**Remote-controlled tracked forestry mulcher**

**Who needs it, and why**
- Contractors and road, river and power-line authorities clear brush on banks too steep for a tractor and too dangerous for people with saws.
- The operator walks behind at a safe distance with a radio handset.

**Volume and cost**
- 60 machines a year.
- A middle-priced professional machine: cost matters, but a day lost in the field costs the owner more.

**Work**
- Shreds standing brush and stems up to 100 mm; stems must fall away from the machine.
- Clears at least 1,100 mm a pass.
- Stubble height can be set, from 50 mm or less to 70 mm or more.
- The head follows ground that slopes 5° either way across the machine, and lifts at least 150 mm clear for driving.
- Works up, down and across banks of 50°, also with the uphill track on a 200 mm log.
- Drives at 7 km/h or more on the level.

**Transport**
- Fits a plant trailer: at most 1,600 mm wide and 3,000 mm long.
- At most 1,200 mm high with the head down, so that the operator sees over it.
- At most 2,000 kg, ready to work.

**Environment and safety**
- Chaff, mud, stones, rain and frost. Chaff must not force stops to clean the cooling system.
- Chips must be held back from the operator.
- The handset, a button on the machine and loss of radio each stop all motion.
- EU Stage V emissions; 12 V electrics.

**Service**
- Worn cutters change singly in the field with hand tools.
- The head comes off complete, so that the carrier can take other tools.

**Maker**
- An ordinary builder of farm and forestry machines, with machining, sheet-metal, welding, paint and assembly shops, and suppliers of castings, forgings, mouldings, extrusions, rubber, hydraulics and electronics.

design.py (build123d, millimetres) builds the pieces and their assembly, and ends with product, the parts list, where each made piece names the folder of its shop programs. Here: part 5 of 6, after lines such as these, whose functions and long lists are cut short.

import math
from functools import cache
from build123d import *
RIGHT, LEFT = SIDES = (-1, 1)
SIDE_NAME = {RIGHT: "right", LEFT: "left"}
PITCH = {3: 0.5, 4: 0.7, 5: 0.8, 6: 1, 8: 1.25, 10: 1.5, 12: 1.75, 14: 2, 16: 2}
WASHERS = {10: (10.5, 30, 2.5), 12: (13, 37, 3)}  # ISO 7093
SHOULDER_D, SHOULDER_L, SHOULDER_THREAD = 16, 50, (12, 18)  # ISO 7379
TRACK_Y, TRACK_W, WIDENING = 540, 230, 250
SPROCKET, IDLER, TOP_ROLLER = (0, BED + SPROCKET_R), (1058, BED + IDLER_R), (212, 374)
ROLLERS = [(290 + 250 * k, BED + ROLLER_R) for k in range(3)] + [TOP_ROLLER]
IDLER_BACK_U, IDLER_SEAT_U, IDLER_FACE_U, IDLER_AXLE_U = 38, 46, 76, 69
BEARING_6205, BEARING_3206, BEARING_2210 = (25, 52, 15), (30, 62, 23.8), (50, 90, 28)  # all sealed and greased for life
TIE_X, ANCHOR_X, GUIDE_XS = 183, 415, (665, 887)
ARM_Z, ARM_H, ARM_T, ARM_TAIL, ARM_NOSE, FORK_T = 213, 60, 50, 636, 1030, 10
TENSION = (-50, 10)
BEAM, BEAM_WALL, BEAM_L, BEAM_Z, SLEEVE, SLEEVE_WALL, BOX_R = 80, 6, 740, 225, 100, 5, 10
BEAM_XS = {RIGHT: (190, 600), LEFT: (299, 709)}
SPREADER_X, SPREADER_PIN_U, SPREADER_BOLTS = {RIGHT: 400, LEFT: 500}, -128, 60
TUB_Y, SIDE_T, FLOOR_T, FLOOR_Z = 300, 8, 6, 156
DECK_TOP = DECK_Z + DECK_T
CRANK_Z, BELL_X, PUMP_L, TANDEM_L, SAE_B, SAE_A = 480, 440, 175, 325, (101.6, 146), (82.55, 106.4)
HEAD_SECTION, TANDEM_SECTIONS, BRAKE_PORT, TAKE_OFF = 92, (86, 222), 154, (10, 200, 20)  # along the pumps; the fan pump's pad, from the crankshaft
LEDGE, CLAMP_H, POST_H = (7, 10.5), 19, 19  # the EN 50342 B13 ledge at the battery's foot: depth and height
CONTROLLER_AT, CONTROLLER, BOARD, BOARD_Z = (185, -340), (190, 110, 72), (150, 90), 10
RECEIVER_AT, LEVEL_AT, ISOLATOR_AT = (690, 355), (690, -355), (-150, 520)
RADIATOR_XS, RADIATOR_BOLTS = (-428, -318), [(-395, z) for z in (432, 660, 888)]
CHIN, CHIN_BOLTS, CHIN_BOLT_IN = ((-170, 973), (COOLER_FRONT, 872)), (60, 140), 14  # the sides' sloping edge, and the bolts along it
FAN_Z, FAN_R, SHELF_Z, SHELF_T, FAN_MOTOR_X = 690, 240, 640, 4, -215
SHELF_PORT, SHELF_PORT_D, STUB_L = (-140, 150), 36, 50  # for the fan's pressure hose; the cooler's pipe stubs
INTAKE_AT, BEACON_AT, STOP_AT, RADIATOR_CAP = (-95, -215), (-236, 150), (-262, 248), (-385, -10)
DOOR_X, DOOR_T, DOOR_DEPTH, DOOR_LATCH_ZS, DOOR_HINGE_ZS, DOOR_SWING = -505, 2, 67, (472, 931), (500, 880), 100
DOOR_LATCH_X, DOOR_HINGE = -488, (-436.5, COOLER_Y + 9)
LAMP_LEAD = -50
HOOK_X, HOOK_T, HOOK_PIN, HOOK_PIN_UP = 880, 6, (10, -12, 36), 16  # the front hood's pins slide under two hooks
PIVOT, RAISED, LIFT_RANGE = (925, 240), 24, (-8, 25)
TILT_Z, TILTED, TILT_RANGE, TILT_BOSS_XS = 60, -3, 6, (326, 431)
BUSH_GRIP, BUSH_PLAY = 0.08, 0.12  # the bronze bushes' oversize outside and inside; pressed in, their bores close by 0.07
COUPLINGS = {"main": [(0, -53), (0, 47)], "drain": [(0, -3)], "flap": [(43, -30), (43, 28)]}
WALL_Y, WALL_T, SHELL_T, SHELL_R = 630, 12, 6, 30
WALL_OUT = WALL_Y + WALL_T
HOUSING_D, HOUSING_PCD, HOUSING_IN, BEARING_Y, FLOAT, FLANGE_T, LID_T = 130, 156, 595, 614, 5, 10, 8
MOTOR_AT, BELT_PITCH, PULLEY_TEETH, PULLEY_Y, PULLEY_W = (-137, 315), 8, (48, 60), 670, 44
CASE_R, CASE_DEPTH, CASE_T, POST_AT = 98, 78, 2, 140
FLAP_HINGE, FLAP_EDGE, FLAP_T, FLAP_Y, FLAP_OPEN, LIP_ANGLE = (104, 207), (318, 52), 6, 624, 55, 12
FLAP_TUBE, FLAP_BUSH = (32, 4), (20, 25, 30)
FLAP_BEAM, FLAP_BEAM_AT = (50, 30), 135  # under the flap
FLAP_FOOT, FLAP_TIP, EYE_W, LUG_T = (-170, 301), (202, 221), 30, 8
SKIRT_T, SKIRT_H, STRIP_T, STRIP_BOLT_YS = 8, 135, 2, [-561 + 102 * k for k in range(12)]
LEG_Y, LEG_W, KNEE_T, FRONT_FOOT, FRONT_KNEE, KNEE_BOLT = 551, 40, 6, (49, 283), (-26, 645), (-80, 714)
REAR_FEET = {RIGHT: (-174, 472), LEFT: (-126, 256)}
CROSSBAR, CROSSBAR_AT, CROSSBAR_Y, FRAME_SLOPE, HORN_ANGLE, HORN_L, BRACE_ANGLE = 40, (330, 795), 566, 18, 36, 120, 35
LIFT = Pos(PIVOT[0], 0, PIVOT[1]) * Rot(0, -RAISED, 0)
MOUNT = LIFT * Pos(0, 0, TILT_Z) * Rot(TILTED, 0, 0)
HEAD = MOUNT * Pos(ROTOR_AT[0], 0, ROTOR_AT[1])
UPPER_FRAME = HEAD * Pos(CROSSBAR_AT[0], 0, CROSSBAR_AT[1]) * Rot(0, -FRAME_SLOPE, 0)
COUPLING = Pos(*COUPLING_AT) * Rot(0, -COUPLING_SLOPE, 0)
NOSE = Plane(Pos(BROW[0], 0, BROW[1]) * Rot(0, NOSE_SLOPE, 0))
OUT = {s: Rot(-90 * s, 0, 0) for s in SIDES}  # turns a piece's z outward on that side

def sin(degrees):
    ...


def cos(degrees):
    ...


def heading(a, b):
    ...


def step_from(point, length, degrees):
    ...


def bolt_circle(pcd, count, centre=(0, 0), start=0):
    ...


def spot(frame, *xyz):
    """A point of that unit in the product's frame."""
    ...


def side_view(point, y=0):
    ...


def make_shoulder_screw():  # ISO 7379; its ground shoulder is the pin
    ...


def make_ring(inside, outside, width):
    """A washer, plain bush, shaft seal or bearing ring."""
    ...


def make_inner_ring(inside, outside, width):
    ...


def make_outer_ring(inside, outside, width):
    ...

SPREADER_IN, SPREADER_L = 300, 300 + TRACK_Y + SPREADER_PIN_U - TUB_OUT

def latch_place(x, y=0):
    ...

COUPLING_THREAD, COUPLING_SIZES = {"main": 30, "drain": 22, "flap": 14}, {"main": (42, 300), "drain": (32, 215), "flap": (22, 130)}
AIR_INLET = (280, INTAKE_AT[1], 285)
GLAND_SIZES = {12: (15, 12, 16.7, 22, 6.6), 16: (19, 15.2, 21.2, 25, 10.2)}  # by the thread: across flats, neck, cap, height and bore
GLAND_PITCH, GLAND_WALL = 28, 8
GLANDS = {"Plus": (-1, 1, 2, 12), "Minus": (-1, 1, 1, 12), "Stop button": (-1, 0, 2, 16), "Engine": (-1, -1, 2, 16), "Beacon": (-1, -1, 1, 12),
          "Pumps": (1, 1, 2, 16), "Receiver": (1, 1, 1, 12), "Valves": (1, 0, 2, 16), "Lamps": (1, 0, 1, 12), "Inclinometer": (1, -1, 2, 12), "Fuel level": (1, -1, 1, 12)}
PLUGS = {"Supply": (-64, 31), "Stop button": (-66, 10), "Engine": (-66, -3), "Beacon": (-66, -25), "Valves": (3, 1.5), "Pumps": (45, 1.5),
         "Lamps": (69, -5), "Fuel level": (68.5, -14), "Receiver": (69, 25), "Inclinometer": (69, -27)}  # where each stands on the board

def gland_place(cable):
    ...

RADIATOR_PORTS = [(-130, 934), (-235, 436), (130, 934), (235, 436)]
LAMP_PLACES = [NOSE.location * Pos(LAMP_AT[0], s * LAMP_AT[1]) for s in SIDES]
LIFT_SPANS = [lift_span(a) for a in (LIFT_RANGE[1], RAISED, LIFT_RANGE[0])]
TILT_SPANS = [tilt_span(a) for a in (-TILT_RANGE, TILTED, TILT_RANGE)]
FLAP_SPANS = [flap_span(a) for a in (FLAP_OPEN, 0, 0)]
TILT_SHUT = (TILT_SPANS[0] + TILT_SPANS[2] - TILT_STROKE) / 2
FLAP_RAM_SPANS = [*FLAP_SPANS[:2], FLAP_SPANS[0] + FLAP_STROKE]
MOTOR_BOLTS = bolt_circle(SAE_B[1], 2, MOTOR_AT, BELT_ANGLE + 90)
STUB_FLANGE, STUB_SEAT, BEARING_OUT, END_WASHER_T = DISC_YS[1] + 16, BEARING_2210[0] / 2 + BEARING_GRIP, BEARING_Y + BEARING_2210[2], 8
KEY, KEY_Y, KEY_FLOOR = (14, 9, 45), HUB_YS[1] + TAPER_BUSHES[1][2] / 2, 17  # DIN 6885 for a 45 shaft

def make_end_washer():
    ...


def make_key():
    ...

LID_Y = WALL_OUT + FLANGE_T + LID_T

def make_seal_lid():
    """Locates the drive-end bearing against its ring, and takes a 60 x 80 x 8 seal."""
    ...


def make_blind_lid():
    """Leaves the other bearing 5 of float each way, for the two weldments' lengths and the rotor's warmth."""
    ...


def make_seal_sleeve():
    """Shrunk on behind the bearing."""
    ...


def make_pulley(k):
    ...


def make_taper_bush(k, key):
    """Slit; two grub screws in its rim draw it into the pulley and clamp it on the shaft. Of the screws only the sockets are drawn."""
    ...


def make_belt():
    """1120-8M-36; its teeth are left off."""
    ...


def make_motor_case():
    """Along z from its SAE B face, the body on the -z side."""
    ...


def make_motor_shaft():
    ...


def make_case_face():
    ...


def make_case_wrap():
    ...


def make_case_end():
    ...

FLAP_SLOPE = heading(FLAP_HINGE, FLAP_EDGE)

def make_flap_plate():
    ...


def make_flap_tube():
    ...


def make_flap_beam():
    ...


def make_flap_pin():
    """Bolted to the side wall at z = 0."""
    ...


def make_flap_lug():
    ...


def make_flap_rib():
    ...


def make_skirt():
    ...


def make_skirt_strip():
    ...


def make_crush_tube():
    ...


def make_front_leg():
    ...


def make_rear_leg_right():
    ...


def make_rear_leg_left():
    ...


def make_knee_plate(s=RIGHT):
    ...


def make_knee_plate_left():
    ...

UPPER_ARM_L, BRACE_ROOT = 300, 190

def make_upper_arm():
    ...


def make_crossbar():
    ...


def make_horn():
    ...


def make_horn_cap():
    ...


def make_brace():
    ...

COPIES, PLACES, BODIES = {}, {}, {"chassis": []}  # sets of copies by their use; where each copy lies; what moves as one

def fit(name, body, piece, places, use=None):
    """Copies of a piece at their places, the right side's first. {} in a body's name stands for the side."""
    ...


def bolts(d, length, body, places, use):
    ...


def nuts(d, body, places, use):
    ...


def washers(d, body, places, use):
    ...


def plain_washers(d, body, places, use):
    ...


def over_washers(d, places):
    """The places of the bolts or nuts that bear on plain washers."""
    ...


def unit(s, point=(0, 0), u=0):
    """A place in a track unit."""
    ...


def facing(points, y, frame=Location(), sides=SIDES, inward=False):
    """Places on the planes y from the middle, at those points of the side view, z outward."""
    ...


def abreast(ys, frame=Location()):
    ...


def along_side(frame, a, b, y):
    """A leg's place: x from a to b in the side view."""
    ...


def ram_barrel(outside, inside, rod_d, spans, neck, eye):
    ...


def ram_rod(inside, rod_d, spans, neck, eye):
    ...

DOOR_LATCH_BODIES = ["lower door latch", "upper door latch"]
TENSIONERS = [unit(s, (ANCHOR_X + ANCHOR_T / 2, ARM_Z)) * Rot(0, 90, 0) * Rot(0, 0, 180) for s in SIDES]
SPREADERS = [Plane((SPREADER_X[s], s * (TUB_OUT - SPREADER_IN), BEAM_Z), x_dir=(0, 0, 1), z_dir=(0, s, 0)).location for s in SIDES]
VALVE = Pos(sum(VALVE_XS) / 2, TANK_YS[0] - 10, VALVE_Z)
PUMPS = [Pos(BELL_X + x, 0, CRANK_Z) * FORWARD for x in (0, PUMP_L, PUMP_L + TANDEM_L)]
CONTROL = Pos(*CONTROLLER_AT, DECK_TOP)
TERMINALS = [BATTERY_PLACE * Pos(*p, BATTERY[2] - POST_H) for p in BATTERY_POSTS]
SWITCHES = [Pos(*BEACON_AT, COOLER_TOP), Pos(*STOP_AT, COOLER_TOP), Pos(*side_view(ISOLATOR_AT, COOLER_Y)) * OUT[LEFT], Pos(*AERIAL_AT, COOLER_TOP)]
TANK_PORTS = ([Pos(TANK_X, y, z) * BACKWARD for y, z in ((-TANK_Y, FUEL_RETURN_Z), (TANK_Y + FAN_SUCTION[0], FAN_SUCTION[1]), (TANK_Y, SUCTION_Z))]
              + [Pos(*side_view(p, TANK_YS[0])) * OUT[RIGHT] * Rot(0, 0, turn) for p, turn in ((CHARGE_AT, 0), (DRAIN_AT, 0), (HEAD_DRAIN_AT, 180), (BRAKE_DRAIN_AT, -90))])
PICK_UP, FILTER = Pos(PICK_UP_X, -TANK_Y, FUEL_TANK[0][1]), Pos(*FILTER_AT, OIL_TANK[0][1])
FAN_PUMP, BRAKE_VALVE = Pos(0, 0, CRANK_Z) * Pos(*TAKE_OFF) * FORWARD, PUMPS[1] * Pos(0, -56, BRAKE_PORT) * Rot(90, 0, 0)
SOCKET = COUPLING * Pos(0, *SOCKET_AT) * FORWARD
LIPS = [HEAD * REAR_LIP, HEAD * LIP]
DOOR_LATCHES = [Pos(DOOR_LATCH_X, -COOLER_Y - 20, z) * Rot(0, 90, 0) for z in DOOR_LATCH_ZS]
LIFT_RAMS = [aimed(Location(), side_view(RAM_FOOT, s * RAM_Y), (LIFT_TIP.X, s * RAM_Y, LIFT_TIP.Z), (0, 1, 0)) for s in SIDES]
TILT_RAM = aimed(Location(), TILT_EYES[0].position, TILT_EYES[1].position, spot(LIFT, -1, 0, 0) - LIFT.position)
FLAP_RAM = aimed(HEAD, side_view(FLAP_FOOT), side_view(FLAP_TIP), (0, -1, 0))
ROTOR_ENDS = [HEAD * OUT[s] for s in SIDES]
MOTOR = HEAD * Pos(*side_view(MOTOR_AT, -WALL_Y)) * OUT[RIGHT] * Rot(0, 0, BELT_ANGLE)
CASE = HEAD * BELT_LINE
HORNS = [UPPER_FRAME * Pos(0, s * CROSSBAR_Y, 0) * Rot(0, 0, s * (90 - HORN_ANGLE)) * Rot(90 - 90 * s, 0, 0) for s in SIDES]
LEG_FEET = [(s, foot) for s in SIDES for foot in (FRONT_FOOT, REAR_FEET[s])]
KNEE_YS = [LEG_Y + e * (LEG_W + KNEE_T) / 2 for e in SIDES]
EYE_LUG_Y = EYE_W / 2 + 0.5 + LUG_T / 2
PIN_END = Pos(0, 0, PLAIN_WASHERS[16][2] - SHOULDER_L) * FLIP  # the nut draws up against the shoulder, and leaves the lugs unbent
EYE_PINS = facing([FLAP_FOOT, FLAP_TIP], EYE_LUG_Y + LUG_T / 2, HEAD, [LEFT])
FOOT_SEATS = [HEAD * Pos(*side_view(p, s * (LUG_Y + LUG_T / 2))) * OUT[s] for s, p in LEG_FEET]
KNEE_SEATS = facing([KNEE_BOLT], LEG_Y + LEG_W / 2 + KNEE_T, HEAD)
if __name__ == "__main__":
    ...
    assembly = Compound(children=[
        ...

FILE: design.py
        *fit("Locating ring", "head", make_ring(82, BEARING_2210[1] - 0.1, FLOAT), ROTOR_ENDS[0] * Pos(0, 0, BEARING_Y - FLOAT)),  # Locating ring
        *fit("Rotor bearing outer", "head", make_outer_ring(*BEARING_2210), [p * Pos(0, 0, BEARING_Y) for p in ROTOR_ENDS]),  # Rotor bearing outer
        *fit("Rotor bearing inner", "rotor", make_inner_ring(*BEARING_2210), [p * Pos(0, 0, BEARING_Y) for p in ROTOR_ENDS]),  # Rotor bearing inner
        *fit("Seal lid", "head", make_seal_lid(), ROTOR_ENDS[0], "lids"),  # Seal lid
        *fit("Blind lid", "head", make_blind_lid(), ROTOR_ENDS[1], "lids"),  # Blind lid
        *bolts(12, 30, "head", facing(bolt_circle(HOUSING_PCD, 6), LID_Y, HEAD), "housing bolts"),  # Bolt M12x30
        *fit("Seal sleeve", "rotor", make_seal_sleeve(), ROTOR_ENDS[0]),  # Seal sleeve
        *fit("Key", "rotor", make_key(), ROTOR_ENDS[0] * Pos(KEY_FLOOR, 0, KEY_Y)),  # Key
        *fit("Rotor pulley", "rotor", make_pulley(1), ROTOR_ENDS[0] * Pos(0, 0, PULLEY_Y)),  # Rotor pulley
        *fit("Rotor bush", "rotor", make_taper_bush(1, (KEY[0], 26.3)), ROTOR_ENDS[0] * Pos(0, 0, PULLEY_Y)),  # Rotor bush
        *fit("End washer", "rotor", make_end_washer(), ROTOR_ENDS[1] * Pos(0, 0, BEARING_OUT)),  # End washer
        *bolts(16, 35, "rotor", ROTOR_ENDS[1] * Pos(0, 0, BEARING_OUT + END_WASHER_T), "end bolt"),  # Bolt M16x35
        *fit("Head motor", "head", make_motor_case(), MOTOR),  # Head motor
        *bolts(12, 45, "head", facing(MOTOR_BOLTS, WALL_Y - 16, HEAD, [RIGHT], True), "motor bolts"),  # Bolt M12x45
        *nuts(12, "head", facing(MOTOR_BOLTS, WALL_OUT, HEAD, [RIGHT]), "motor nuts"),  # Lock nut M12
        *fit("Head motor shaft", "motor shaft", make_motor_shaft(), MOTOR),  # Head motor shaft
        *fit("Motor pulley", "motor shaft", make_pulley(0), MOTOR * Pos(0, 0, PULLEY_Y - WALL_Y)),  # Motor pulley
        *fit("Motor bush", "motor shaft", make_taper_bush(0, (8, 15.8)), MOTOR * Pos(0, 0, PULLEY_Y - WALL_Y)),  # Motor bush
        *fit("Belt", "head", make_belt(), HEAD * Pos(0, -PULLEY_Y - PULLEY_W / 2, 0)),  # Belt
        *fit("Case face", "head", make_case_face(), CASE * Pos(0, -WALL_OUT - CASE_DEPTH - CASE_T / 2, 0)),  # Case face
        *fit("Case wrap", "head", make_case_wrap(), CASE * Pos(0, -WALL_OUT - CASE_DEPTH / 2, 0)),  # Case wrap
        *fit("Case end", "head", make_case_end(), CASE * Pos(0, -WALL_OUT - CASE_DEPTH / 2, 0)),  # Case end
        *washers(10, "head", CASE * Pos(POST_AT, -WALL_OUT - CASE_DEPTH - CASE_T, 0) * OUT[RIGHT], "case washer"),  # Washer M10
        *bolts(10, 20, "head", CASE * Pos(POST_AT, -WALL_OUT - CASE_DEPTH - CASE_T - WASHERS[10][2], 0) * OUT[RIGHT], "case bolt"),  # Bolt M10x20
        # Flap
        *fit("Flap plate", "flap", make_flap_plate(), HEAD),  # Flap plate
        *fit("Flap tube", "flap", make_flap_tube(), HEAD * Pos(*side_view(FLAP_HINGE)) * OUT[RIGHT]),  # Flap tube
        *fit("Flap beam", "flap", make_flap_beam(), HEAD * Pos(*side_view(FLAP_HINGE)) * Rot(0, -FLAP_SLOPE, 0) * Pos(FLAP_BEAM_AT, 0, -FLAP_T - FLAP_BEAM[1] / 2) * OUT[RIGHT]),  # Flap beam
        *fit("Flap lug", "flap", make_flap_lug(), abreast([EYE_LUG_Y], HEAD)),  # Flap lug
        *fit("Flap rib", "flap", make_flap_rib(), abreast([FLAP_Y - 10], HEAD)),  # Flap rib
        *fit("Flap bush", "flap", make_ring(FLAP_BUSH[0] + BUSH_PLAY, FLAP_BUSH[1] + BUSH_GRIP, FLAP_BUSH[2]), facing([FLAP_HINGE], FLAP_Y - FLAP_BUSH[2], HEAD)),  # Flap bush
        *fit("Skirt", "flap", make_skirt(), LIPS[1]),  # Skirt
        *fit("Skirt strip", "flap", make_skirt_strip(), LIPS[1] * Pos(0, 0, SKIRT_T)),  # Skirt strip
        *bolts(6, 16, "flap", [LIPS[1] * Pos(0, y, SKIRT_T + STRIP_T) for y in STRIP_BOLT_YS], "strip bolts"),  # Bolt M6x16
        *fit("Flap pin", "head", make_flap_pin(), facing([FLAP_HINGE], WALL_Y, HEAD)),  # Flap pin
        *washers(12, "head", facing([FLAP_HINGE], WALL_OUT, HEAD), "hinge washers"),  # Washer M12
        *bolts(12, 30, "head", facing([FLAP_HINGE], WALL_OUT + WASHERS[12][2], HEAD), "hinge bolts"),  # Bolt M12x30
        *fit("Flap barrel", "flap barrel", ram_barrel(42, 32, 18, FLAP_RAM_SPANS, 130, (40, SHOULDER_D, EYE_W)), FLAP_RAM),  # Flap barrel
        *fit("Flap rod", "flap rod", ram_rod(32, 18, FLAP_RAM_SPANS, 130, (36, SHOULDER_D, EYE_W)), FLAP_RAM),  # Flap rod
        *plain_washers(16, ["head", "flap"], EYE_PINS, "eye head washers"),  # Plain washer M16
        *fit("Shoulder screw", ["head", "flap"], make_shoulder_screw(), over_washers(16, EYE_PINS), "eye bolts"),  # Shoulder screw
        *plain_washers(12, ["head", "flap"], [p * PIN_END for p in EYE_PINS], "eye nut washers"),  # Plain washer M12
        *nuts(12, ["head", "flap"], over_washers(12, [p * PIN_END for p in EYE_PINS]), "eye nuts"),  # Lock nut M12
        # Push frame
        *fit("Front leg", "head", make_front_leg(), [along_side(HEAD, FRONT_FOOT, FRONT_KNEE, s * LEG_Y) for s in SIDES]),  # Front leg
        *fit("Rear leg right", "head", make_rear_leg_right(), along_side(HEAD, REAR_FEET[RIGHT], KNEE_BOLT, -LEG_Y), "rear legs"),  # Rear leg right
        *fit("Rear leg left", "head", make_rear_leg_left(), along_side(HEAD, REAR_FEET[LEFT], KNEE_BOLT, LEG_Y), "rear legs"),  # Rear leg left
        *fit("Crush tube", "head", make_crush_tube(), [p for s in SIDES for p in facing([FRONT_FOOT, REAR_FEET[s], KNEE_BOLT], LEG_Y, HEAD, [s])]),  # Crush tube
        *fit("Knee plate", "head", make_knee_plate(), [HEAD * Pos(0, -y, 0) for y in KNEE_YS]),  # Knee plate
        *fit("Knee plate left", "head", make_knee_plate_left(), [HEAD * Pos(0, y, 0) for y in KNEE_YS], "Knee plate"),  # Knee plate left
        *fit("Upper arm", "head", make_upper_arm(), abreast([LEG_Y], UPPER_FRAME * Pos(-UPPER_ARM_L - CROSSBAR / 2, 0, 0))),  # Upper arm
        *fit("Crossbar", "head", make_crossbar(), UPPER_FRAME * Pos(0, -CROSSBAR_Y, 0) * Rot(0, 0, 90)),  # Crossbar
        *fit("Horn", "head", make_horn(), HORNS),  # Horn
        *fit("Horn cap", "head", make_horn_cap(), [p * Pos(HORN_L, 0, 0) for p in HORNS]),  # Horn cap
        *fit("Brace", "head", make_brace(), [UPPER_FRAME * Pos(-BRACE_ROOT - CROSSBAR / 2, s * (LEG_Y - LEG_W / 2), 0) * Rot(0, 0, -s * BRACE_ANGLE) * Rot(90 + 90 * s, 0, 0) for s in SIDES]),  # Brace
        *plain_washers(16, "head", FOOT_SEATS, "foot washers"),  # Plain washer M16
        *bolts(16, 75, "head", over_washers(16, FOOT_SEATS), "foot bolts"),  # Bolt M16x75
        *nuts(16, "head", [HEAD * Pos(*side_view(p, s * (LEG_Y - LEG_W / 2))) * OUT[-s] for s, p in LEG_FEET], "foot nuts"),  # Lock nut M16
        *plain_washers(16, "head", KNEE_SEATS, "knee washers"),  # Plain washer M16
        *bolts(16, 80, "head", over_washers(16, KNEE_SEATS), "knee bolts"),  # Bolt M16x80
        *nuts(16, "head", facing([KNEE_BOLT], LEG_Y - LEG_W / 2 - KNEE_T, HEAD, inward=True), "knee nuts"),  # Lock nut M16
    ])

    # ------------------------------------------------------------ the product
    BLUE, WHITE, BLACK, ZINC, GREY = "#34506e paint", "#f2f0e8 paint", "#18191b paint", "zinc steel", "#5b5f63 paint"
    S355, S235, DC01, C45, WEAR = "structural steel S355", "mild steel S235", "steel DC01", "steel C45", "wear steel 450 HB"
    UP, DOWN, AHEAD, BACK, TO_LEFT, TO_RIGHT = (0, 0, 1), (0, 0, -1), (1, 0, 0), (-1, 0, 0), (0, 1, 0), (0, -1, 0)

    def made(material, finish, *names):
        return {n: {"folder": n.lower().replace(" ", "_"), "material": material, "finish": finish} for n in names}

    def bought(what, finish, grams, *threads, material="steel"):
        return {"bought": what, "finish": finish, "material": material, "grams": grams, **({"threads": list(threads)} if threads else {})}

    def thread(d, a, b, male=False, pitch=None):
        return {"male": male, "d": d, "pitch": pitch or PITCH[d], "from": list(a), "to": list(b)}

    def way(frame, direction):
        return [round(v, 6) for v in spot(frame, *direction) - frame.position]

    def of(use, s=None):
        """The copies of a use, or those of one side."""
        names = COPIES[use]
        return names if s is None else names[:len(names) // 2] if s == RIGHT else names[len(names) // 2:]

    def joined(kind, many, few):
        """Shares out the first copies evenly among the second."""
        many, few = (of(x) if isinstance(x, str) else x for x in (many, few))
        return [[a, few[k * len(few) // len(many)], kind] for k, a in enumerate(many)]

    def put(names, direction, travel, frame=Location()):
        return [{"put": of(names) if isinstance(names, str) else names, "from": way(frame, direction), "travel": travel}]

    def steered(names, frame, *moves):
        """Comes in by several straight moves, given from its place outward."""
        return [{"put": names, "path": [way(frame, move) for move in moves]}]

    def first(name):
        return [{"put": [name]}]

    def sideways(use, travel, frame=Location()):
        return [step for s in SIDES for step in put(of(use, s), (0, s, 0), travel, frame)]

    def axially(names, travel=60, sense=1):
        """Each copy comes along its own z: screws, washers, bushes and pins."""
        ways = {}
        for name in of(names) if isinstance(names, str) else names:
            ways.setdefault(tuple(round(v, 5) + 0 for v in way(PLACES[name], (0, 0, sense))), []).append(name)
        return [{"put": same, "from": list(direction), "travel": travel} for direction, same in ways.items()]

    def group(name, steps, direction, travel, frame=Location()):
        return [{"group": name, "steps": steps}] + put(["@" + name], direction, travel, frame)

    def bearing(outer, inner, travel=40):
        return put([outer, inner], UP, travel, PLACES[outer])

    def track_unit(s):
        side, outward, inward = SIDE_NAME[s], (0, s, 0), (0, -s, 0)
        frame = [*first(of("Inner plate", s)[0]), *axially(of("Beam plug", s), 20), *put(of("Anchor bulkhead", s) + of("Guide bulkhead", s), outward, 30), *put(of("outer plates", s), outward, 90),
                 *put(of("Slide beam", s) + of("Clevis lug", s), inward, 30), *put(of("Lashing ring", s), outward, 30)]
        arm = [*first(of("Idler arm", s)[0]), *[step for name, e in zip(of("Idler fork", s), SIDES) for step in put([name], (0, e, 0), 20)], *put(of("Idler axle", s), outward, 110)]
        tensioner = [{"put": of("Tension barrel", s) + of("Tension rod", s)}, *axially(of("Recoil accumulator", s), 30)]
        steps = [*frame, *group(f"{side} tensioner", tensioner, DOWN, 260), *axially(of("anchor bolts", s), 40), *group(f"{side} idler arm", arm, AHEAD, 300)]
        for k in range(2):
            at = (s + 1) + k
            wheel = [*first(of("Idler wheel")[at]), *axially([of("Idler seal")[at]], 20, -1), *bearing(of("Idler bearing outer")[at], of("Idler bearing inner")[at])]
            steps += group(f"idler {at + 1}", wheel, (0, SIDES[k], 0), 60)
        steps += [*axially(of("Heavy washer", s), 30), *axially(of("idler bolts", s), 40), *axially(of("Hub cap", s), 30)]
        for k, name in enumerate(of("Track roller", s)):
            at = 2 * of("Track roller").index(name)
            roller = [*first(name), *bearing(of("Roller bearing outer")[at], of("Roller bearing inner")[at]), *put([of("Roller axle", s)[k]], TO_LEFT, 170),
                      *bearing(of("Roller bearing outer")[at + 1], of("Roller bearing inner")[at + 1], 60), *axially(of("Roller spacer")[at:at + 2], 40), *axially(of("Roller seal")[at:at + 2], 40)]
            steps += [*group(f"{side} roller {k + 1}", roller, UP if k == 3 else DOWN, 200), *put(of("Axle shim")[at:at + 2], UP if k == 3 else DOWN, 90)]
        steps += [*axially(of("roller washers", s), 20), *axially(of("outer roller bolts", s) + of("inner roller bolts", s), 45)]
        sprocket = [*first(of("Sprocket drum", s)[0]), *put(of("Sprocket ring", s), inward, 30), *axially(of("ring bolts", s), 45)]
        steps += [*put(of("Guide frame", s), inward, BEAM_L), *put(of("Wiper", s), inward, BEAM_L), *axially(of("Mouth pad", s), 8), *axially(of("Tail pad", s) + of("Float pad", s), 8)]
        steps += [*group(f"{side} sprocket", sprocket, BACK, 330), *put(of("Travel drive case", s) + of("Travel drive output", s), inward, 230),
                  *axially(of("drive bolts", s), 40), *axially(of("wheel bolts", s), 45), *put(of("Service cover", s), outward, 20), *axially(of("cover bolts", s), 20),
                  {"put": of("Rubber track", s), "in_place": "wound"}]
        return [*group(f"{side} track unit", steps, outward, BEAM_L), *[step for name in of("Frame spacer", s) for step in put([name], (0, 0, math.copysign(1, PLACES[name].position.Z - BEAM_Z)), 24)],
                *[step for k, x in enumerate(BEAM_XS[s]) for step in steered(of("guide bolts", s)[2 * k:2 * k + 2], Location(), (0, 25 * s, 0), (math.copysign(70, SPREADER_X[s] - x), 0, 0), (0, 0, -220))],
                *axially(of("clevis head washers", s), 20), *axially(of("clevis bolts", s), 70), *axially(of("clevis nut washers", s), 25), *axially(of("clevis nuts", s), 30)]

    def tank(name, s, fittings):
        elbows = of("tank elbows")[1:] if s == LEFT else of("tank elbows")[:1]
        steps = [*first(f"{name} tank floor-1"), *put(f"{name} tank top", UP, 30), *put(of("Filter pad", s), DOWN, 20), *sideways(f"{name} tank sides", 30), *put([of("Tank pad")[s == LEFT]], (0, s, 0), 20),
                 *axially(of("Tank boss", s), 20), *put(of("Filler", s), UP, 30), *axially(elbows, 110), *axially(of("Drain plug", s), 20), *fittings, *axially(of("filter bolts", s), 25)]
        return group(f"{name.lower()} tank", steps, UP, 620)

    chassis = [*first("Chassis side right-1"), *group("floor", [*first("Floor pan-1"), *put(of("Battery tray") + of("Pump stand") + of("belly nuts"), UP, 20)], TO_LEFT, 30), *put("Sleeve", TO_LEFT, 30),
               *put("Chassis side left", TO_LEFT, 30), *axially("Sleeve cap", 20), *put("Tail lug", BACK, 30), *put("Deck", UP, 200), *put(of("Fender") + of("Cooler lug"), UP, 30),
               *put("rails", UP, 30), *put("Hood hook", UP, 20), *sideways("Cheek box", 30), *sideways("Cheek", 60), *axially("Pin doubler", 20), *put("Coupling plate", TO_RIGHT, 30),
               *axially("Hose grommet", 20), *put("Belly guard", DOWN, 20), *axially("belly bolts", 20),
               *[step for s in SIDES for step in put(of("Widening barrel", s) + of("Widening rod", s), (0, s, 0), 320)], *axially("widening bolts", 30),
               *put(of("couplings") + of("Lamp socket"), AHEAD, 70, COUPLING), *axially("coupling nuts", 45),
               *tank("Fuel", RIGHT, put("Fuel pick-up", UP, 420)), *tank("Oil", LEFT, [*put(["Tank pad-3"], TO_RIGHT, 20), *axially("Sight glass", 20), *put("Return filter", UP, 190)]),
               *axially("tank bolts", 25)]
    battery = [*steered(of("Battery"), Location(), (0, 0, 20), (-260, 0, 0)), *[step for s in SIDES for step in steered(of("Battery clamp", s), Location(), (0, 12 * s, 0), (0, 0, 30), (-260, 0, 0))],
               *axially("clamp bolts", 30), *steered(of("terminals"), Location(), (0, 0, POST_H + 0.5), (-200, 0, 0)),
               *put("Tail cover", BACK, 70), *axially("tail bolts", 25)]
    power = [*first("Engine-1"), *put("Belt guard", BACK, 60), *axially("belt guard bolts", 20), *put("Head pump", AHEAD, 60), *[step for s, name in zip(SIDES, of("pump bolts")) for step in steered([name], Location(), (40, 0, 0), (0, 200 * s, 0))],
             *put("Travel pumps", AHEAD, 60), *axially(of("pump bolts")[2:], 40),
             *put(["Gear pump-1"], AHEAD, 50), *axially(of("gear pump bolts")[:2], 35), *axially("Brake valve", 30), *axially("pump mount", 30)]
    valves = [*first("Valve block-1"), *axially("Accumulator", 30), *axially("cartridges", 20)]
    controller = [*first("Controller box-1"), *axially("glands", 15), *put("Controller board", UP, 50), *axially("Screw M3x6", 50), *put("Controller lid", UP, 20), *axially("Screw M4x12", 20)]
    radiator = [*first("Radiator-1"), *group("shroud", [*first("Shroud-1"), *put("Fan ring", AHEAD, 20)], AHEAD, 60), *axially("shroud bolts", 25)]
    fan = [*first("Fan shelf-1"), *axially("shelf nuts", 15), *axially("Shelf grommet", 15), *put(of("Fan motor") + of("Fan shaft"), UP, 30), *axially("fan motor bolts", 25), *put("Fan guard", BACK, 80), *axially("fan guard bolts", 20),
           *put("Fan", BACK, 60), *axially("Fan washer", 20), *axially("fan bolt", 25)]
    right_panel = [*first("Cooler side right-1"), *axially(of("top nuts", RIGHT), 15), *put("door keepers", TO_RIGHT, 20), *axially("door keeper screws", 20)]
    door = [*first("Door-1"), *put("Door screen", AHEAD, 80), *[step for s in SIDES for step in put(of("Slit screen", s), (0, -s, 0), 20)],
            *put(of("Latch anchor") + of("Door latch"), TO_RIGHT, 50), *steered(of("anchor screws"), Location(), (0, 15, 0), (100, 0, 0))]
    left_panel = [*first("Cooler side left-1"), *axially(of("top nuts", LEFT), 15), *axially("Battery switch", 60), *axially(of("switch nuts")[2:3], 50)]
    top = [*first("Cooler top-1"), *put(["Beacon-1", "Beacon lens-1", "Stop button-1", "Aerial-1"], UP, 60), *axially(of("switch nuts")[:2] + of("switch nuts")[3:], 50)]
    cooler = [*group("radiator", radiator, UP, 30), *group("right cooler side", right_panel, TO_RIGHT, 60), *group("left cooler side", left_panel, TO_LEFT, 60),
              *axially(of("radiator washers") + of("cooler washers"), 10), *axially("radiator bolts", 30), *axially("cooler bolts", 20), *group("fan", fan, AHEAD, 300), *axially("shelf washers", 10), *axially("shelf bolts", 20),
              *put("Air cleaner", UP, 380), *axially("intake bolts", 20), *put("Chin strip", UP, 60), *axially("chin bolts", 25),
              *[step for s in SIDES for step in steered(of("chin nuts", s), Location(), (0, -14 * s, 0), side_view(step_from((0, 0), 200, heading(*CHIN)), 0))],
              *group("cooler top", top, UP, 80), *axially("top bolts", 20), *put("Pre-cleaner", UP, 60),
              *group("door", door, TO_RIGHT, 700), *put(of("Hinge pin half") + of("Hinge socket half"), TO_LEFT, 30)]
    lift = [*first("Lift front-1"), *axially("Guide stud", 70, -1), *put(of("Lift box") + of("Lift arm")[1::2], BACK, 30, LIFT), *put(of("Lift arm")[::2], BACK, 30, LIFT), *sideways("Lift boss", 90),
            *put(["Tilt boss-1"], AHEAD, 120, LIFT), *put("Short stud", BACK, 30, LIFT), *axially("Lift bush", 40), *axially("Tilt bush", 50)]
    mount = [*first("Mount plate-1"), *put(["Tilt pin-1", "Long stud-1"], BACK, 60, MOUNT), *put("Tilt collar", AHEAD, 40, MOUNT)]
    lift += [*axially("Guide shim", 60), *axially(of("Thrust washer")[:2], 60), *group("mount", mount, AHEAD, 130, LIFT), *axially("Thrust disc", 20), *axially("thrust bolt", 45),
             *axially(of("Thrust washer")[2:], 20), *axially("Guide cap", 20), *axially("cap bolts", 45),
             *put(["Tilt barrel-1", "Tilt rod-1"], BACK, 40, LIFT), *axially("stud washers", 20), *axially("stud bolts", 30)]
    pins = [step for k, (pin, flag) in enumerate(zip(of("pins"), of("Pin flag"))) for step in group(f"pin {k + 1}", [*first(pin), *axially([flag], 20)], UP, 120, PLACES[pin])]
    rotor = [*first("Rotor tube-1"), *axially("End disc", 100), *[step for name in of("Tool holder") for step in put([name], (0, 1, 0), 60, PLACES[name])],
             *[step for tooth, bolt in zip(of("Tooth"), of("tooth bolts")) for step in put([tooth], AHEAD, 40, PLACES[tooth]) + axially([bolt], 70)]]
    housing = [*first("Shell-1"), *put(of("Mount rib") + of("Top rib") + of("Ram lug") + of("leg plates"), (-0.6, 0, 0.8), 60, HEAD), *put("Back plate", BACK, 30, HEAD),
               *put("Tower rim", TO_RIGHT, 60, HEAD), *sideways("walls", 30, HEAD), *sideways("Wall rib", 30, HEAD), *sideways("Wall gusset", 30, HEAD), *sideways("Long gusset", 30, HEAD),
               *put("Case post", TO_RIGHT, 30, HEAD), *put("Flap stop", AHEAD, 120, HEAD), *put("Counter blade", AHEAD, 60, HEAD), *axially("blade bolts", 35),
               *axially("rear skirt", 20), *axially("rear strip", 20), *axially("rear strip bolts", 30), *axially("rear strip nuts", 20), *group("rotor", rotor, (0.6, 0, -0.8), 450, HEAD),
               *axially("stubs", 150), *axially("Screw M12x35", 100)]
    for k, s in enumerate(SIDES):
        housing += group(f"{SIDE_NAME[s]} bearing housing", [*first(of("Bearing housing")[k]), *axially([of("Shaft seal")[k], *of("Locating ring")[k:]], 60)], (0, s, 0), 120, HEAD)
        housing += bearing(of("Rotor bearing outer")[k], of("Rotor bearing inner")[k], 100)
    housing += [*axially("End washer", 30), *axially("end bolt", 40), *axially(["Blind lid-1"], 30), *axially("Seal sleeve", 80),
                *group("seal lid", [*first("Seal lid-1"), *axially(["Shaft seal-3"], 30, -1)], TO_RIGHT, 80, HEAD), *axially("housing bolts", 40),
                *put("Key", AHEAD, 20, ROTOR_ENDS[0]), *axially(["Rotor pulley-1", "Rotor bush-1"], 60),
                *put(["Head motor-1", "Head motor shaft-1"], TO_LEFT, 140, HEAD), *axially("motor bolts", 55), *axially("motor nuts", 30),
                *axially(["Motor pulley-1", "Motor bush-1"], 50), {"put": ["Belt-1"], "in_place": "wound"},
                *group("belt case", [*first("Case face-1"), *put("Case wrap", TO_LEFT, 20, HEAD), *put("Case end", BACK, 20, CASE)], TO_RIGHT, 100, HEAD), *axially("case washer", 20), *axially("case bolt", 30),
                *put("Guard bar", (-0.2, 0, -0.98), 250, HEAD), *sideways("Guard bracket", 20, HEAD), *axially("guard washers", 20), *axially("guard bolts", 25)]
    for s in SIDES:
        skid = [*first(of("Skid plate", s)[0]), *put(of("Runner", s), (0, s, 0), 30, HEAD), *[step for name in of("Skid gusset", s) + of("Tall gusset", s) for step in put([name], (0.8, 0.6, 0), 40, PLACES[name])]]
        housing += group(f"{SIDE_NAME[s]} skid", skid, (0, s, 0), 60, HEAD)
    flap = [*first("Flap plate-1"), *put("Flap tube", BACK, 30, HEAD), *put("Flap beam", DOWN, 30, HEAD), *put(of("Flap lug") + of("Flap rib"), UP, 30, HEAD), *axially("Flap bush", 40), *axially("Flap pin", 50),
            *axially("Skirt", 20), *axially("Skirt strip", 20), *axially("strip bolts", 25)]
    push = [*first("Crossbar-1"), *[step for name in of("Horn") + of("Horn cap") for step in put([name], AHEAD, 30, PLACES[name])], *put("Upper arm", BACK, 30, UPPER_FRAME), *put("Brace", UP, 60, UPPER_FRAME),
            *[step for s in SIDES for step in put(of("Knee plate", s)[:1], (0, -s, 0), 20, HEAD)], *sideways("Front leg", 50, HEAD), *axially(of("Crush tube")[::3], 50),
            *[step for s in SIDES for step in put(of("Knee plate", s)[1:], (0, s, 0), 20, HEAD)],
            *[step for s in SIDES for step in group(f"{SIDE_NAME[s]} rear leg", [*first(of("rear legs", s)[0]), *axially(of("Crush tube", s)[1:], 50)], BACK, 90, HEAD)], *axially("knee washers", 20), *axially("knee bolts", 85), *axially("knee nuts", 30)]
    housing += [*axially("skid washers", 20), *axially("skid bolts", 30), *group("flap", flap, (0.6, 0, 0.8), 120, HEAD), *axially("hinge washers", 20), *axially("hinge bolts", 40),
                *put(["Flap barrel-1", "Flap rod-1"], UP, 80, HEAD), *axially("eye head washers", 20), *axially("eye bolts", 80), *axially("eye nut washers", 25), *axially("eye nuts", 30),
                *group("push frame", push, UP, 120, HEAD), *axially("foot washers", 20), *axially("foot bolts", 80), *axially("foot nuts", 30)]
    main_hood = [*first("Main hood-1"), *axially(of("main side screens")[::2] + of("Roof screen")[1:], 20, -1), *axially(of("main side screens")[1::2] + of("Roof screen")[:1], 20),
                 *axially(of("Handle")[:3], 20), *axially(of("handle screws")[:6], 20), *axially(of("hood keepers")[:4], 20), *axially(of("hood keeper screws")[:4], 20)]
    front_hood = [*first("Front hood-1"), *put("Nose plate", AHEAD, 30), *[step for s in SIDES for step in put(of("Hook pin", s), (0, -s, 0), 20)], *axially(["Front screen-1"], 20, -1), *axially(["Front screen-2"], 20), *put("nose screens", DOWN, 20, NOSE.location),
                  *axially(of("Handle")[3:], 20), *axially(of("handle screws")[6:], 20), *axially(of("hood keepers")[4:], 20), *axially(of("hood keeper screws")[4:], 20),
                  *[step for k in (1, 2) for step in put([f"Work lamp-{k}", f"Lamp lens-{k}"], UP, 20, NOSE.location)], *axially("lamp bolts", 25), *axially("Grommet", 15)]

    order = [*chassis, *put("Engine mount", UP, 30), *steered(of("mount nuts"), Location(), (0, 0, -25), (-620, 0, 0)), *cooler,
             *group("power pack", power, UP, 700), *[step for k, s in enumerate(SIDES) for step in steered(of("engine bolts")[k::2], Location(), (0, 0, 30), (0, 40 * s, 0))], *axially("stand bolt", 30),
             *steered(["Gear pump-2"], Location(), (50, 0, 0), (0, 110, 0), (0, 0, 400)), *steered(of("gear pump bolts")[2:3], Location(), (100, 0, 0), (0, 170, 0), (0, 0, 400)),
             *steered(of("gear pump bolts")[3:], Location(), (35, 0, 0), (0, 0, 400)), *battery,
             *put("Exhaust", UP, 450), *axially("exhaust bolts", 30), *axially("stay bolts", 25), *put("Heat shield", UP, 260), *axially("shield bolts", 15),
             *group("valves", valves, UP, 220), *axially("valve bolts", 25), *group("controller", controller, UP, 300), *put(["Radio receiver-1", "Inclinometer-1"], UP, 200), *axially("unit bolts", 20),
             *group("roll bar", [*first("Roll bar-1"), *put("Roll bar foot", DOWN, 20), *axially("Link post", 20)], UP, 550),
             *steered(of("roll bar bolts")[::2], Location(), (0, 0, 45), (-40, 0, 0), (0, 0, 640)), *axially(of("roll bar bolts")[1::2], 685), *axially("roll bar nuts", 30),
             *put("Tank link", UP, 250), *axially("link bolts", 20),
             *[step for s in SIDES for step in put(of("Lift barrel", s) + of("Lift rod", s), AHEAD, 500)], *group("lift", lift, AHEAD, 450), *pins, *axially("flag bolts", 25), *axially("Grease nipple", 12),
             *group("main hood", main_hood, UP, 480), {"group": "front hood", "steps": front_hood},
             *steered(["@front hood"], Location(), way(latch_place(HOOK_X), (20, 0, 0)), (0, 0, 480)), *sideways("Hood latch", 50), *axially("latch screws", 25),
             *steered(of("Lamp plug"), COUPLING, (20, 0, 0), (0, 35, 0), (0, 0, -40), (250, 0, 0)),
             *track_unit(RIGHT), *track_unit(LEFT), *axially("Rating plate", 20), *group("head", housing, AHEAD, 60, LIFT),
             *[step for k, rise in enumerate((-200, 400)) for step in steered(of("mount bolts")[k::2], MOUNT, (-42, 0, 0), (0, 0, rise))]]

    def hinge(name, on, at, axis, frame=Location(), **more):
        return {"name": name, "type": "hinge", "on": on, "moves": name, "at": list(spot(frame, *at)), "axis": way(frame, axis), **more}

    def slide(name, on, moves, at, axis, limits, frame=Location()):
        return {"name": name, "type": "slide", "on": on, "moves": moves, "at": list(spot(frame, *at)), "axis": way(frame, axis), "range": list(limits)}

    def ram(name, on, place, spans):
        """A cylinder's barrel swings on its foot pin, and its rod slides in it."""
        return [hinge(f"{name} barrel", on, (0, 0, 0), (0, 1, 0), place), slide(f"{name} stroke", f"{name} barrel", f"{name} rod", (0, 0, spans[0] / 2), UP, (spans[0] - spans[1], spans[2] - spans[1]), place)]

    def ram_loop(name, moved, place, spans):
        return {"between": [f"{name} rod", moved], "at": list(spot(place, 0, 0, spans[1])), "axis": way(place, (0, 1, 0))}

    joints = [hinge("lift", "chassis", side_view(PIVOT), TO_RIGHT, range=[LIFT_RANGE[0] - RAISED, LIFT_RANGE[1] - RAISED]),
              {**hinge("head", "lift", (sum(TILT_BOSS_XS) / 2, 0, TILT_Z), AHEAD, LIFT, range=[-TILT_RANGE - TILTED, TILT_RANGE - TILTED]), "name": "tilt"},
              hinge("rotor", "head", (0, 0, 0), TO_LEFT, HEAD), hinge("motor shaft", "head", side_view(MOTOR_AT, -WALL_Y), TO_LEFT, HEAD),
              hinge("flap", "head", side_view(FLAP_HINGE), TO_RIGHT, HEAD, range=[0, FLAP_OPEN]), hinge("fan", "chassis", (FAN_MOTOR_X, 0, FAN_Z), AHEAD),
              *ram("tilt", "lift", TILT_RAM, TILT_SPANS), *ram("flap", "head", FLAP_RAM, FLAP_SPANS),
              hinge("door", "chassis", (*DOOR_HINGE, DOOR_HINGE_ZS[0]), DOWN, range=[0, DOOR_SWING], after={n: 90 for n in DOOR_LATCH_BODIES}, holds_by="hand"),
              *[hinge(n, "door", (0, 0, 0), AHEAD, p, range=[0, 90], holds_by=[a, b]) for n, p, a, b in zip(DOOR_LATCH_BODIES, DOOR_LATCHES, of("Door latch"), of("door keepers"))]]
    for s, place in zip(SIDES, LIFT_RAMS):
        side = SIDE_NAME[s]
        joints += [slide(f"{side} widening", "chassis", f"{side} frame", (SPREADER_X[s], s * TUB_Y, BEAM_Z), (0, s, 0), (0, WIDENING)),
                   hinge(f"{side} sprocket", f"{side} frame", (0, 0, 0), TO_LEFT, unit(s, SPROCKET)),
                   slide(f"{side} tension", f"{side} frame", f"{side} idler arm", (0, 0, 0), AHEAD, TENSION, unit(s, (GUIDE_XS[0], ARM_Z))),
                   *[hinge(f"{side} {where} idler", f"{side} idler arm", (0, 0, 0), TO_LEFT, unit(s, IDLER, u)) for where, u in (("outer", IDLER_AXLE_U - 10), ("inner", 10 - IDLER_AXLE_U))],
                   *[hinge(f"{side} roller {k + 1}", f"{side} frame", (0, 0, 0), TO_LEFT, unit(s, p)) for k, p in enumerate(ROLLERS)], *ram(f"{side} lift", "chassis", place, LIFT_SPANS)]

    def lead(d, *stops, finish="black rubber"):
        """A hose or cable from port to port, through points of the chassis or (body, point)."""
        stops = [stop if isinstance(stop[0], str) else ("chassis", stop) for stop in stops]
        points = [Vector(stop[1]) for stop in stops]
        ways = [(b - a).normalized() for a, b in zip(points, points[1:])]
        mean = [ways[0], *(a + b for a, b in zip(ways, ways[1:])), ways[-1]]
        given = [Vector(stop[2]) * (-1 if stop is stops[-1] else 1) if len(stop) > 2 else w for stop, w in zip(stops, mean)]
        return {"d": d, "finish": finish, "through": [[stop[0], [round(v, 1) for v in p], [round(v, 3) for v in w.normalized()]] for stop, p, w in zip(stops, points, given)]}

    def port(frame, at, out, body="chassis"):
        """Where a hose or cable ends, and the way that it leaves there."""
        return body, tuple(spot(frame, *at)), way(frame, out)

    def valve_port(k):
        return port(VALVE, (18 * k - 130, -118, 26), DOWN)

    def gland(cable, plug=None, pin_y=0):
        """From a plug on the board, as loose cores, to the cable's gland and out through it."""
        (x, y), place = PLUGS[plug or cable], gland_place(cable)
        pin, wall = Vector(x, y + pin_y, BOARD_Z + 11), spot(place, 0, 0, -GLAND_WALL)
        chord, out = (wall - pin).normalized(), Vector(GLANDS[cable][0], 0, 0)
        bow = tuple(chord * 2 * chord.dot(out) - out * 0.8)
        return [port(CONTROL, pin, bow), *[port(CONTROL * place, (0, 0, z), UP) for z in (-GLAND_WALL, GLAND_SIZES[GLANDS[cable][3]][3] + 2)]]

    def stem(kind, k):
        return port(COUPLING, (-48, *COUPLINGS[kind][k]), BACK)

    def ferrule(kind, k):
        return port(COUPLING, (COUPLING_SIZES[kind][1], *COUPLINGS[kind][k]), AHEAD)

    def elbow(ram, d, z, out, body="chassis"):
        """At a port of a cylinder of that diameter."""
        return port(ram, Vector(d / 2 + 8, 0, z) + 9 * Vector(out), out, body)

    def tank_port(k):
        return port(TANK_PORTS[k], (30, 0, 27), AHEAD)

    def cooler_port(k):
        return port(Location(), (RADIATOR_XS[1] + STUB_L, *RADIATOR_PORTS[k]), AHEAD)

    def post(k, out):
        return port(TERMINALS[k], (0, 0, POST_H + 3), out)

    def to_drive(d, s, start, points, u, up):
        """To the back of a travel drive's port block, round a half circle that the track's hoses share."""
        end, (x, z), r = spot(DRIVES[s == LEFT], 102, s * up, u), (-170, SPROCKET[1] + 74), 74 - up
        bow = [((x - r * sin(a), end.Y, z + r * cos(a)), (-cos(a), 0, -sin(a))) for a in range(0, 181, 45)] + [(tuple(end), BACK)]
        return lead(d, start, *[(p[0], s * p[1], p[2]) for p in points], *[(f"{SIDE_NAME[s]} frame", *stop) for stop in bow])

    def into_lamp(k):
        return [port(LAMP_PLACES[k], (LAMP_LEAD + x, 0, z), out) for x, z, out in ((0, -6, UP), (0, 40, UP), (22, 62, AHEAD), (44, 41, UP))]

    def on(body, *points):
        return [(body, p) for p in points]

    ENGINE, FAN_MOTOR, DRIVES = Pos(0, 0, CRANK_Z), Pos(FAN_MOTOR_X, 0, FAN_Z), [PLACES[name] for name in of("Travel drive case")]
    LOOP = [(1400, -290, 735), (1468, -205, 815), (1500, -160, 920), (1476, -190, 1040), (1423, -260, 1156), *on("head", (1334, -320, 1230), (1240, -370, 1212), (1180, -410, 1125), (1183, -440, 1012), (1239, -450, 917))]
    FLAP_LOOP = [(1215, -315, 700), (1225, -305, 820), (1129, -300, 914), (1075, -280, 1002), *on("head", (1110, -235, 1066), (1178, -170, 991), (1260, -90, 880))]

    def beside_loop(loop, y):
        return [(p[0], tuple(Vector(p[1]) + (0, y, 0))) if isinstance(p[0], str) else tuple(Vector(p) + (0, y, 0)) for p in loop]

    def spiral_guard(d, pitch, loop):
        """The wrap round a loop of hoses, and the raised edge of its strip."""
        guard, edge, run, quarter = lead(d, *loop), [], 0, 0
        for (body, a, u), (_, b, v) in zip(guard["through"], guard["through"][1:]):
            reach = math.dist(a, b) / 3
            bow = Edge.make_bezier(a, Vector(a) + Vector(u) * reach, Vector(b) - Vector(v) * reach, b)
            while quarter * pitch / 4 < run + bow.length:
                f = (quarter * pitch / 4 - run) / bow.length
                across = Plane(bow.position_at(f), x_dir=bow.tangent_at(f).cross(Vector(TO_LEFT)), z_dir=bow.tangent_at(f))
                edge.append((body, tuple(across.from_local_coords(step_from((0, 0), d / 2, 90 * quarter)))))
                quarter += 1
            run += bow.length
        return [guard, lead(d // 8, *edge, finish="black plastic")]

    # Rails
    #   Hydraulic, from the 36 kW diesel: three closed circuits at 320 bar (83 l/min to the head, 2 x 52 l/min to the tracks at 20 cc of stroke), fed by the charge pump at 20 bar;
    #   two open ones at 200 bar, 17 l/min each from its own gear pump: one for the cylinders, one for the fan (16.3) and the oil cooler
    #   Each section's flow regulator meters its cylinder (lift 8.4 l/min, tilt 2.3, flap 2.2, each widening 7.5, tension 1.5), and the block's compensator passes the rest to the tank
    #   The charge pump's 44 l/min feed all three closed circuits; each pump's case takes its motors' leak and flushing oil, and drains to the tank by its own hose
    #   VBAT 12 V: battery 70 Ah and alternator 80 A, through the main switch, by its 250 A fuse to the starter and its 25 A fuse to J1 (23 A) of the controller board
    #   +12V, 2 A fuse: receiver 0.3 A (J8), inclinometer (J9), stop circuit and relay coils; +5V, 0.5 A: microcontroller, CAN and fuel sender
    #   VLIGHT, 7.5 A fuse: lamps 3.6 A (J7, through the socket that frees the front hood), beacon 1 A (J4)
    #   VSAFE, 15 A fuse, behind both 16 A stop relays: all solenoids, 1.8 A each at 14.4 V and six at a time, and the engine's run input (J3); a current monitor cuts them at 16 A
    # Drives, each with high-side switches on the board
    #   tracks: a piston motor each, on its own pump (J6 pins 1, 2, 4 and 5, pulsed to the current measured in their returns, pins 6 and 7)
    #   track brakes: springs apply them; the brake valve (J5 pin 4) opens them with charge pressure only while a stick is out, and vents them to the tank by its own hose
    #   rotor: piston motor on the head pump (J6 pins 3 and 8, likewise), through the couplings and the loop
    #   lift, tilt, flap, widening right and left, tension: the valve block's six sections (J5); lock valves hold the cylinders
    #   float (J5 pin 3): joins the lift cylinders to the accumulator, so that the head rides on its skids with part of its weight
    #   fan: a gear motor with its own reversing valve (J5)
    # Inputs: receiver, inclinometer and engine on CAN; fuel level (J10); the stop button's two channels (J2) and the receiver's stop contact drop the relays
    cables = [
        # Head circuit: pump, couplings, the wrapped loop to the motor, and the case drain
        lead(28, port(PUMPS[0], (-66, -28, 45), BACK), (454, -218, 439), (477, -278, 455), (544, -316, 484), (762, -323, 499), stem("main", 0)),
        lead(28, port(PUMPS[0], (-66, 28, 45), BACK), (457, -202, 506), (481, -284, 551), (585, -322, 620), (760, -340, 610), stem("main", 1)),
        lead(16, port(PUMPS[0], (-20, 56, 34), TO_LEFT), (466, -67, 605), (451, -189, 590), (455, -288, 523), (561, -322, 513), (760, -349, 540), stem("drain", 0)),
        *spiral_guard(56, 42, LOOP),
        *[lead(26, ferrule("main", k), *beside_loop(LOOP, 13 - 26 * k), port(MOTOR, (*step_from((0, 28 - 56 * k), 92, 35), -170), (cos(35), sin(35), 0), "head")) for k in range(2)],
        lead(14, ferrule("drain", 0), (1290, -350, 668), *LOOP, ("head", (1360, -410, 905)), port(MOTOR, (30, 0, -211), AHEAD, "head")),
        # Flap
        lead(12, valve_port(13), (732, -59, 702), (748, -153, 728), (736, -285, 733), (757, -314, 638), (840, -318, 559), stem("flap", 0)),
        lead(12, valve_port(14), (752, -51, 704), (741, -249, 727), (767, -318, 668), (840, -334, 610), stem("flap", 1)),
        *spiral_guard(30, 24, FLAP_LOOP),
        *[lead(12, ferrule("flap", k), *beside_loop(FLAP_LOOP, 6 - 12 * k), *on("head", *bow), elbow(FLAP_RAM, 42, z, DOWN, "flap barrel"))
          for k, (z, bow) in enumerate(((49, [(1390, -10, 815)]), (FLAP_SPANS[0] - 152, [(1390, -25, 835), (1500, -8, 838)])))],
        # Travel, case drain and brake release: the hoses leave by the chassis' slots and run back inboard of the tracks; the bow behind each drive pays out for the widening
        *[hose for s in SIDES for hose in (
            to_drive(22, s, port(PUMPS[1], (28 * s, -68, TANDEM_SECTIONS[0]), TO_RIGHT), [(639, 22, 312), (513, 59, 318), (457, 161, 354), (437, 302, 342), (311, 380, 335)], -153, 0),
            to_drive(22, s, port(PUMPS[1], (28 * s, -68, TANDEM_SECTIONS[1]), TO_RIGHT), [(759, 30, 313), (538, 25, 290), (446, 158, 302), (396, 295, 334), (289, 355, 335)], -183, 0),
            to_drive(10, s, port(PUMPS[1], (36 * s, -56, 35), (0, -1, -0.6)), [(568, 42, 376), (484, 116, 376), (468, 229, 365), (463, 317, 342), (378, 385, 312)], -160, 20),
            to_drive(8, s, port(BRAKE_VALVE, (9 * s, 0, 36), UP), [(740, 7, 341), (615, 6, 327), (516, 16, 284), (419, 150, 284), (373, 302, 323), (288, 344, 314)], -176, 20))],
        # Widening and track tension
        lead(10, valve_port(1), (519, -73, 677), (547, -93, 540), (534, -78, 398), (506, -80, 284), (448, -48, 262), elbow(SPREADERS[0], 50, 25, TO_RIGHT)),
        lead(10, valve_port(2), (540, -77, 674), (558, -92, 542), (550, -83, 398), (489, -119, 314), (478, -219, 272), (450, -265, 259), elbow(SPREADERS[0], 50, SPREADER_IN - 34, TO_RIGHT)),
        lead(10, valve_port(3), (551, 23, 676), (561, 90, 558), (548, 82, 402), (506, 84, 309), (502, 70, 270), elbow(SPREADERS[1], 50, 25, UP)),
        lead(10, valve_port(4), (554, 34, 679), (575, 90, 568), (557, 84, 377), (510, 102, 308), (500, 182, 294), elbow(SPREADERS[1], 50, SPREADER_IN - 34, DOWN)),
        lead(10, valve_port(5), (594, -78, 674), (584, -94, 542), (575, -93, 436), (504, -104, 374), (478, -221, 333), (480, -311, 317), (565, -331, 304), (685, -326, 301),
             (708, -371, 295), *on("right frame", (678, -408, 291), (503, -406, 297), (467, -452, 300)),
             port(TENSIONERS[0], (70, -18, 26), TO_RIGHT, "right frame")),
        lead(10, valve_port(6), (565, 8, 615), (584, 80, 535), (577, 94, 432), (514, 98, 389), (482, 208, 310), (481, 309, 321), (557, 329, 300), (678, 332, 309),
             (704, 368, 291), *on("left frame", (682, 405, 276), (500, 411, 287), (467, 454, 302)), port(TENSIONERS[1], (70, 18, 26), TO_LEFT, "left frame")),
        # Lift and tilt; the tilt hoses hang in a loop, which the lift draws out as it goes down
        lead(12, valve_port(9), (638, -61, 695), (555, -247, 766), (676, -312, 592), (661, -300, 447), (782, -347, 385), (830, -351, 377),
             elbow(LIFT_RAMS[0], 60, 56, DOWN, "right lift barrel")),
        lead(12, valve_port(10), (680, -58, 702), (665, -196, 725), (658, -287, 710), (683, -301, 621), (692, -304, 463), (772, -340, 412), (826, -368, 379),
             *on("right lift barrel", (897, -366, 401), (1017, -352, 419)), elbow(LIFT_RAMS[0], 60, LIFT_SPANS[0] - 88, DOWN, "right lift barrel")),
        lead(12, valve_port(7), (590, -1, 658), (490, 73, 643), (494, 238, 581), (528, 311, 543), (690, 300, 460), (765, 325, 402), (826, 340, 376),
             elbow(LIFT_RAMS[1], 60, 56, DOWN, "left lift barrel")),
        lead(12, valve_port(8), (615, 0, 645), (491, 71, 622), (480, 250, 580), (550, 320, 570), (700, 320, 490), (770, 350, 419), (823, 364, 376),
             *on("left lift barrel", (900, 366, 401), (1017, 347, 419)), elbow(LIFT_RAMS[1], 60, LIFT_SPANS[0] - 88, DOWN, "left lift barrel")),
        lead(10, valve_port(11), (756, -14, 669), (932, -9, 655), (1040, -8, 578), (1065, 11, 451), (1087, 58, 423), (1108, 101, 463), (1130, 105, 538),
             elbow(TILT_RAM, 50, 51, TO_LEFT, "tilt barrel")),
        lead(10, valve_port(12), (773, -30, 675), (932, -62, 660), (1040, -102, 579), (1063, -103, 452), (1087, -60, 421), (1110, -18, 462), (1129, -15, 539),
             elbow(TILT_RAM, 50, TILT_SHUT - 66, TO_LEFT, "tilt barrel")),
        # The cylinders' circuit: suction, pressure and return
        lead(24, tank_port(2), (456, 173, 489), (478, 121, 532), (535, 77, 520), (645, 87, 366), (876, 76, 345), (962, 83, 420), port(PUMPS[2], (40, -8, 43), (1, -0.6, 0))),
        lead(16, port(PUMPS[2], (0, 42, 43), TO_LEFT), (965, 17, 576), (880, 79, 613), (753, 89, 591), (588, 86, 656), (465, 85, 661), (418, 42, 736), port(VALVE, (-140, -82, 61), BACK)),
        lead(22, port(VALVE, (-117, -70, 96), UP), (501, 57, 895), (513, 162, 916), port(FILTER, (-32, -13, 23), BACK)),
        # The fan's circuit, by way of the oil cooler
        lead(22, tank_port(1), (451, 246, 502), (332, 232, 496), (234, 238, 465), port(FAN_PUMP, (0, -8, 74), (0.3, 0, 1))),
        lead(16, port(FAN_PUMP, (40, -8, 43), AHEAD), (19, 298, 501), (-52, 293, 524), (-123, 182, 576), port(Location(), (*SHELF_PORT, SHELF_Z), UP), (-136, 124, 691), port(FAN_MOTOR, (85, 44, 12), TO_LEFT)),
        lead(16, port(FAN_MOTOR, (45, 44, 12), TO_LEFT), (-173, 108, 741), (-187, 128, 843), (-223, 130, 915), cooler_port(2)),
        lead(22, cooler_port(3), (-149, 258, 437), (40, 316, 422), (375, 345, 425), (465, 358, 520), (468, 345, 740), (500, 278, 882), port(FILTER, (-32, 13, 23), BACK)),
        # Engine: fuel, water and air
        lead(10, port(PICK_UP, (-44, 0, 17), BACK), (499, -234, 711), (372, -214, 641), port(ENGINE, (320, -130, 120), TO_RIGHT)),
        lead(10, port(ENGINE, (340, -60, 270), AHEAD), (421, -109, 766), (477, -180, 748), tank_port(0)),
        lead(32, cooler_port(0), (-206, -121, 914), (-123, -64, 790), port(ENGINE, (-62, -55, 290), BACK)),
        lead(32, cooler_port(1), (-204, -220, 449), (-92, -110, 538), port(ENGINE, (-30, -95, 70), BACK)),
        lead(50, port(Pos(*INTAKE_AT, SHELF_Z), (80, 0, 125), AHEAD), port(ENGINE, AIR_INLET, BACK)),
        # Battery and starter
        lead(12, post(1, (0, 1, 1)), (-140, 170, 430), (-150, 225, 505), port(SWITCHES[2], (0, 0, -44), DOWN), finish="#b3261c rubber"),
        lead(12, port(SWITCHES[2], (0, 0, -36), AHEAD), (-64, 298, 495), (60, 299, 450), (178, 259, 434), port(ENGINE, (215, 202, -12), (0, 1, -1)), finish="#b3261c rubber"),
        lead(12, post(0, (1, 0, 1)), (-90, -105, 403), port(ENGINE, (-30, -105, -70), BACK)),
        # From the controller's rear end
        lead(6, *gland("Plus", "Supply"), (-6, -295, 402), (-180, -230, 402), (-215, 0, 402), (-216, 199, 472), (-207, 263, 484), port(SWITCHES[2], (0, 0, -36), BACK), finish="#b3261c rubber"),
        lead(6, *gland("Minus", "Supply", -5.7), (0, -308, 412), (-100, -250, 412), (-136, -166, 410), post(0, (0, -1, 1))),
        lead(7, *gland("Stop button"), (10, -325, 425), (-120, -300, 480), (-243, -300, 600), (-245, -296, 882), (-246, -205, 957), (-250, -60, 955), (-256, 110, 956), (-258, 165, 944), (-260, 210, 922),
             port(SWITCHES[1], (0, 0, -44), (0, -1, -1))),
        lead(7, *gland("Engine"), (29, -344, 442), (40, -220, 560), port(ENGINE, (100, -150, 140), BACK)),
        lead(6, *gland("Beacon"), (-3, -338, 437), (-101, -299, 494), (-235, -288, 600), (-236, -286, 883), (-235, -205, 957), (-236, -60, 955), (-240, 70, 948), port(SWITCHES[0], (0, 0, -18), (0, -1, -0.5))),
        # From its front end
        lead(5, *gland("Receiver"), (358, -271, 472), (376, -214, 554), (414, -11, 676), (435, 128, 632), (496, 274, 541), (568, 327, 511), (622, 339, 504),
             port(Pos(*RECEIVER_AT, DECK_TOP), (0, 0, 74), UP)),
        lead(10, *gland("Valves"), (357, -327, 464), (408, -279, 541), (421, -261, 567), port(VALVE, (-117, -165, 61), TO_RIGHT)),
        lead(7, port(VALVE, (-117, -169, 61), AHEAD), port(VALVE, (117, -169, 61), BACK)),
        lead(6, port(VALVE, (117, -169, 61), AHEAD), (795, -89, 723), (783, -68, 525), (772, -94, 422), port(BRAKE_VALVE, (-70, 0, 19), BACK)),
        lead(6, port(VALVE, (69, -169, 61), UP), (699, -56, 898), port(VALVE, (69, -82, 146), UP)),
        lead(7, *gland("Pumps"), (382, -288, 494), (427, -250, 561), (454, -213, 592), port(PUMPS[0], (-82, 102, HEAD_SECTION), DOWN)),
        lead(7, port(PUMPS[0], (-82, 102, HEAD_SECTION), UP), port(PUMPS[1], (-82, 102, TANDEM_SECTIONS[1]), DOWN)),
        lead(7, port(PUMPS[1], (82, 102, TANDEM_SECTIONS[1]), DOWN), (789, 91, 574), (678, 82, 597), (653, 51, 607), (648, -78, 668),
             port(PUMPS[1], (-82, 102, TANDEM_SECTIONS[0]), DOWN)),
        lead(5, *gland("Fuel level"), (390, -331, 519), (427, -308, 584), (570, -240, 737), (658, -213, 754), port(PICK_UP, (12, 0, 26), UP)),
        lead(5, *gland("Lamps"), (398, -335, 518), (477, -329, 659), (524, -328, 690), (801, -336, 664), port(SOCKET, (0, 0, -24), DOWN)),
        lead(5, *gland("Inclinometer"), (482, -395, 419), (601, -399, 424), (671, -377, 459), port(Pos(*LEVEL_AT, DECK_TOP), (0, 0, 42), UP)),
        lead(5, port(Pos(*RECEIVER_AT, DECK_TOP), (0, 21, 72), UP), (655, 392, 492), (560, 398, 450), (400, 384, 395), (110, 390, 412), (-30, 312, 418), (-175, 279, 425), (-249, 300, 597),
             (-240, 296, 860), (-222, 215, 955), (-218, 110, 960), (-222, 55, 925), port(SWITCHES[3], (0, 0, -18), DOWN)),
        lead(6, port(VALVE, (-131, -150, 61), BACK), (425, -130, 745), (330, -212, 700), (20, -180, 688), (-70, -115, 740), port(FAN_MOTOR, (75, -18, 70), TO_RIGHT)),
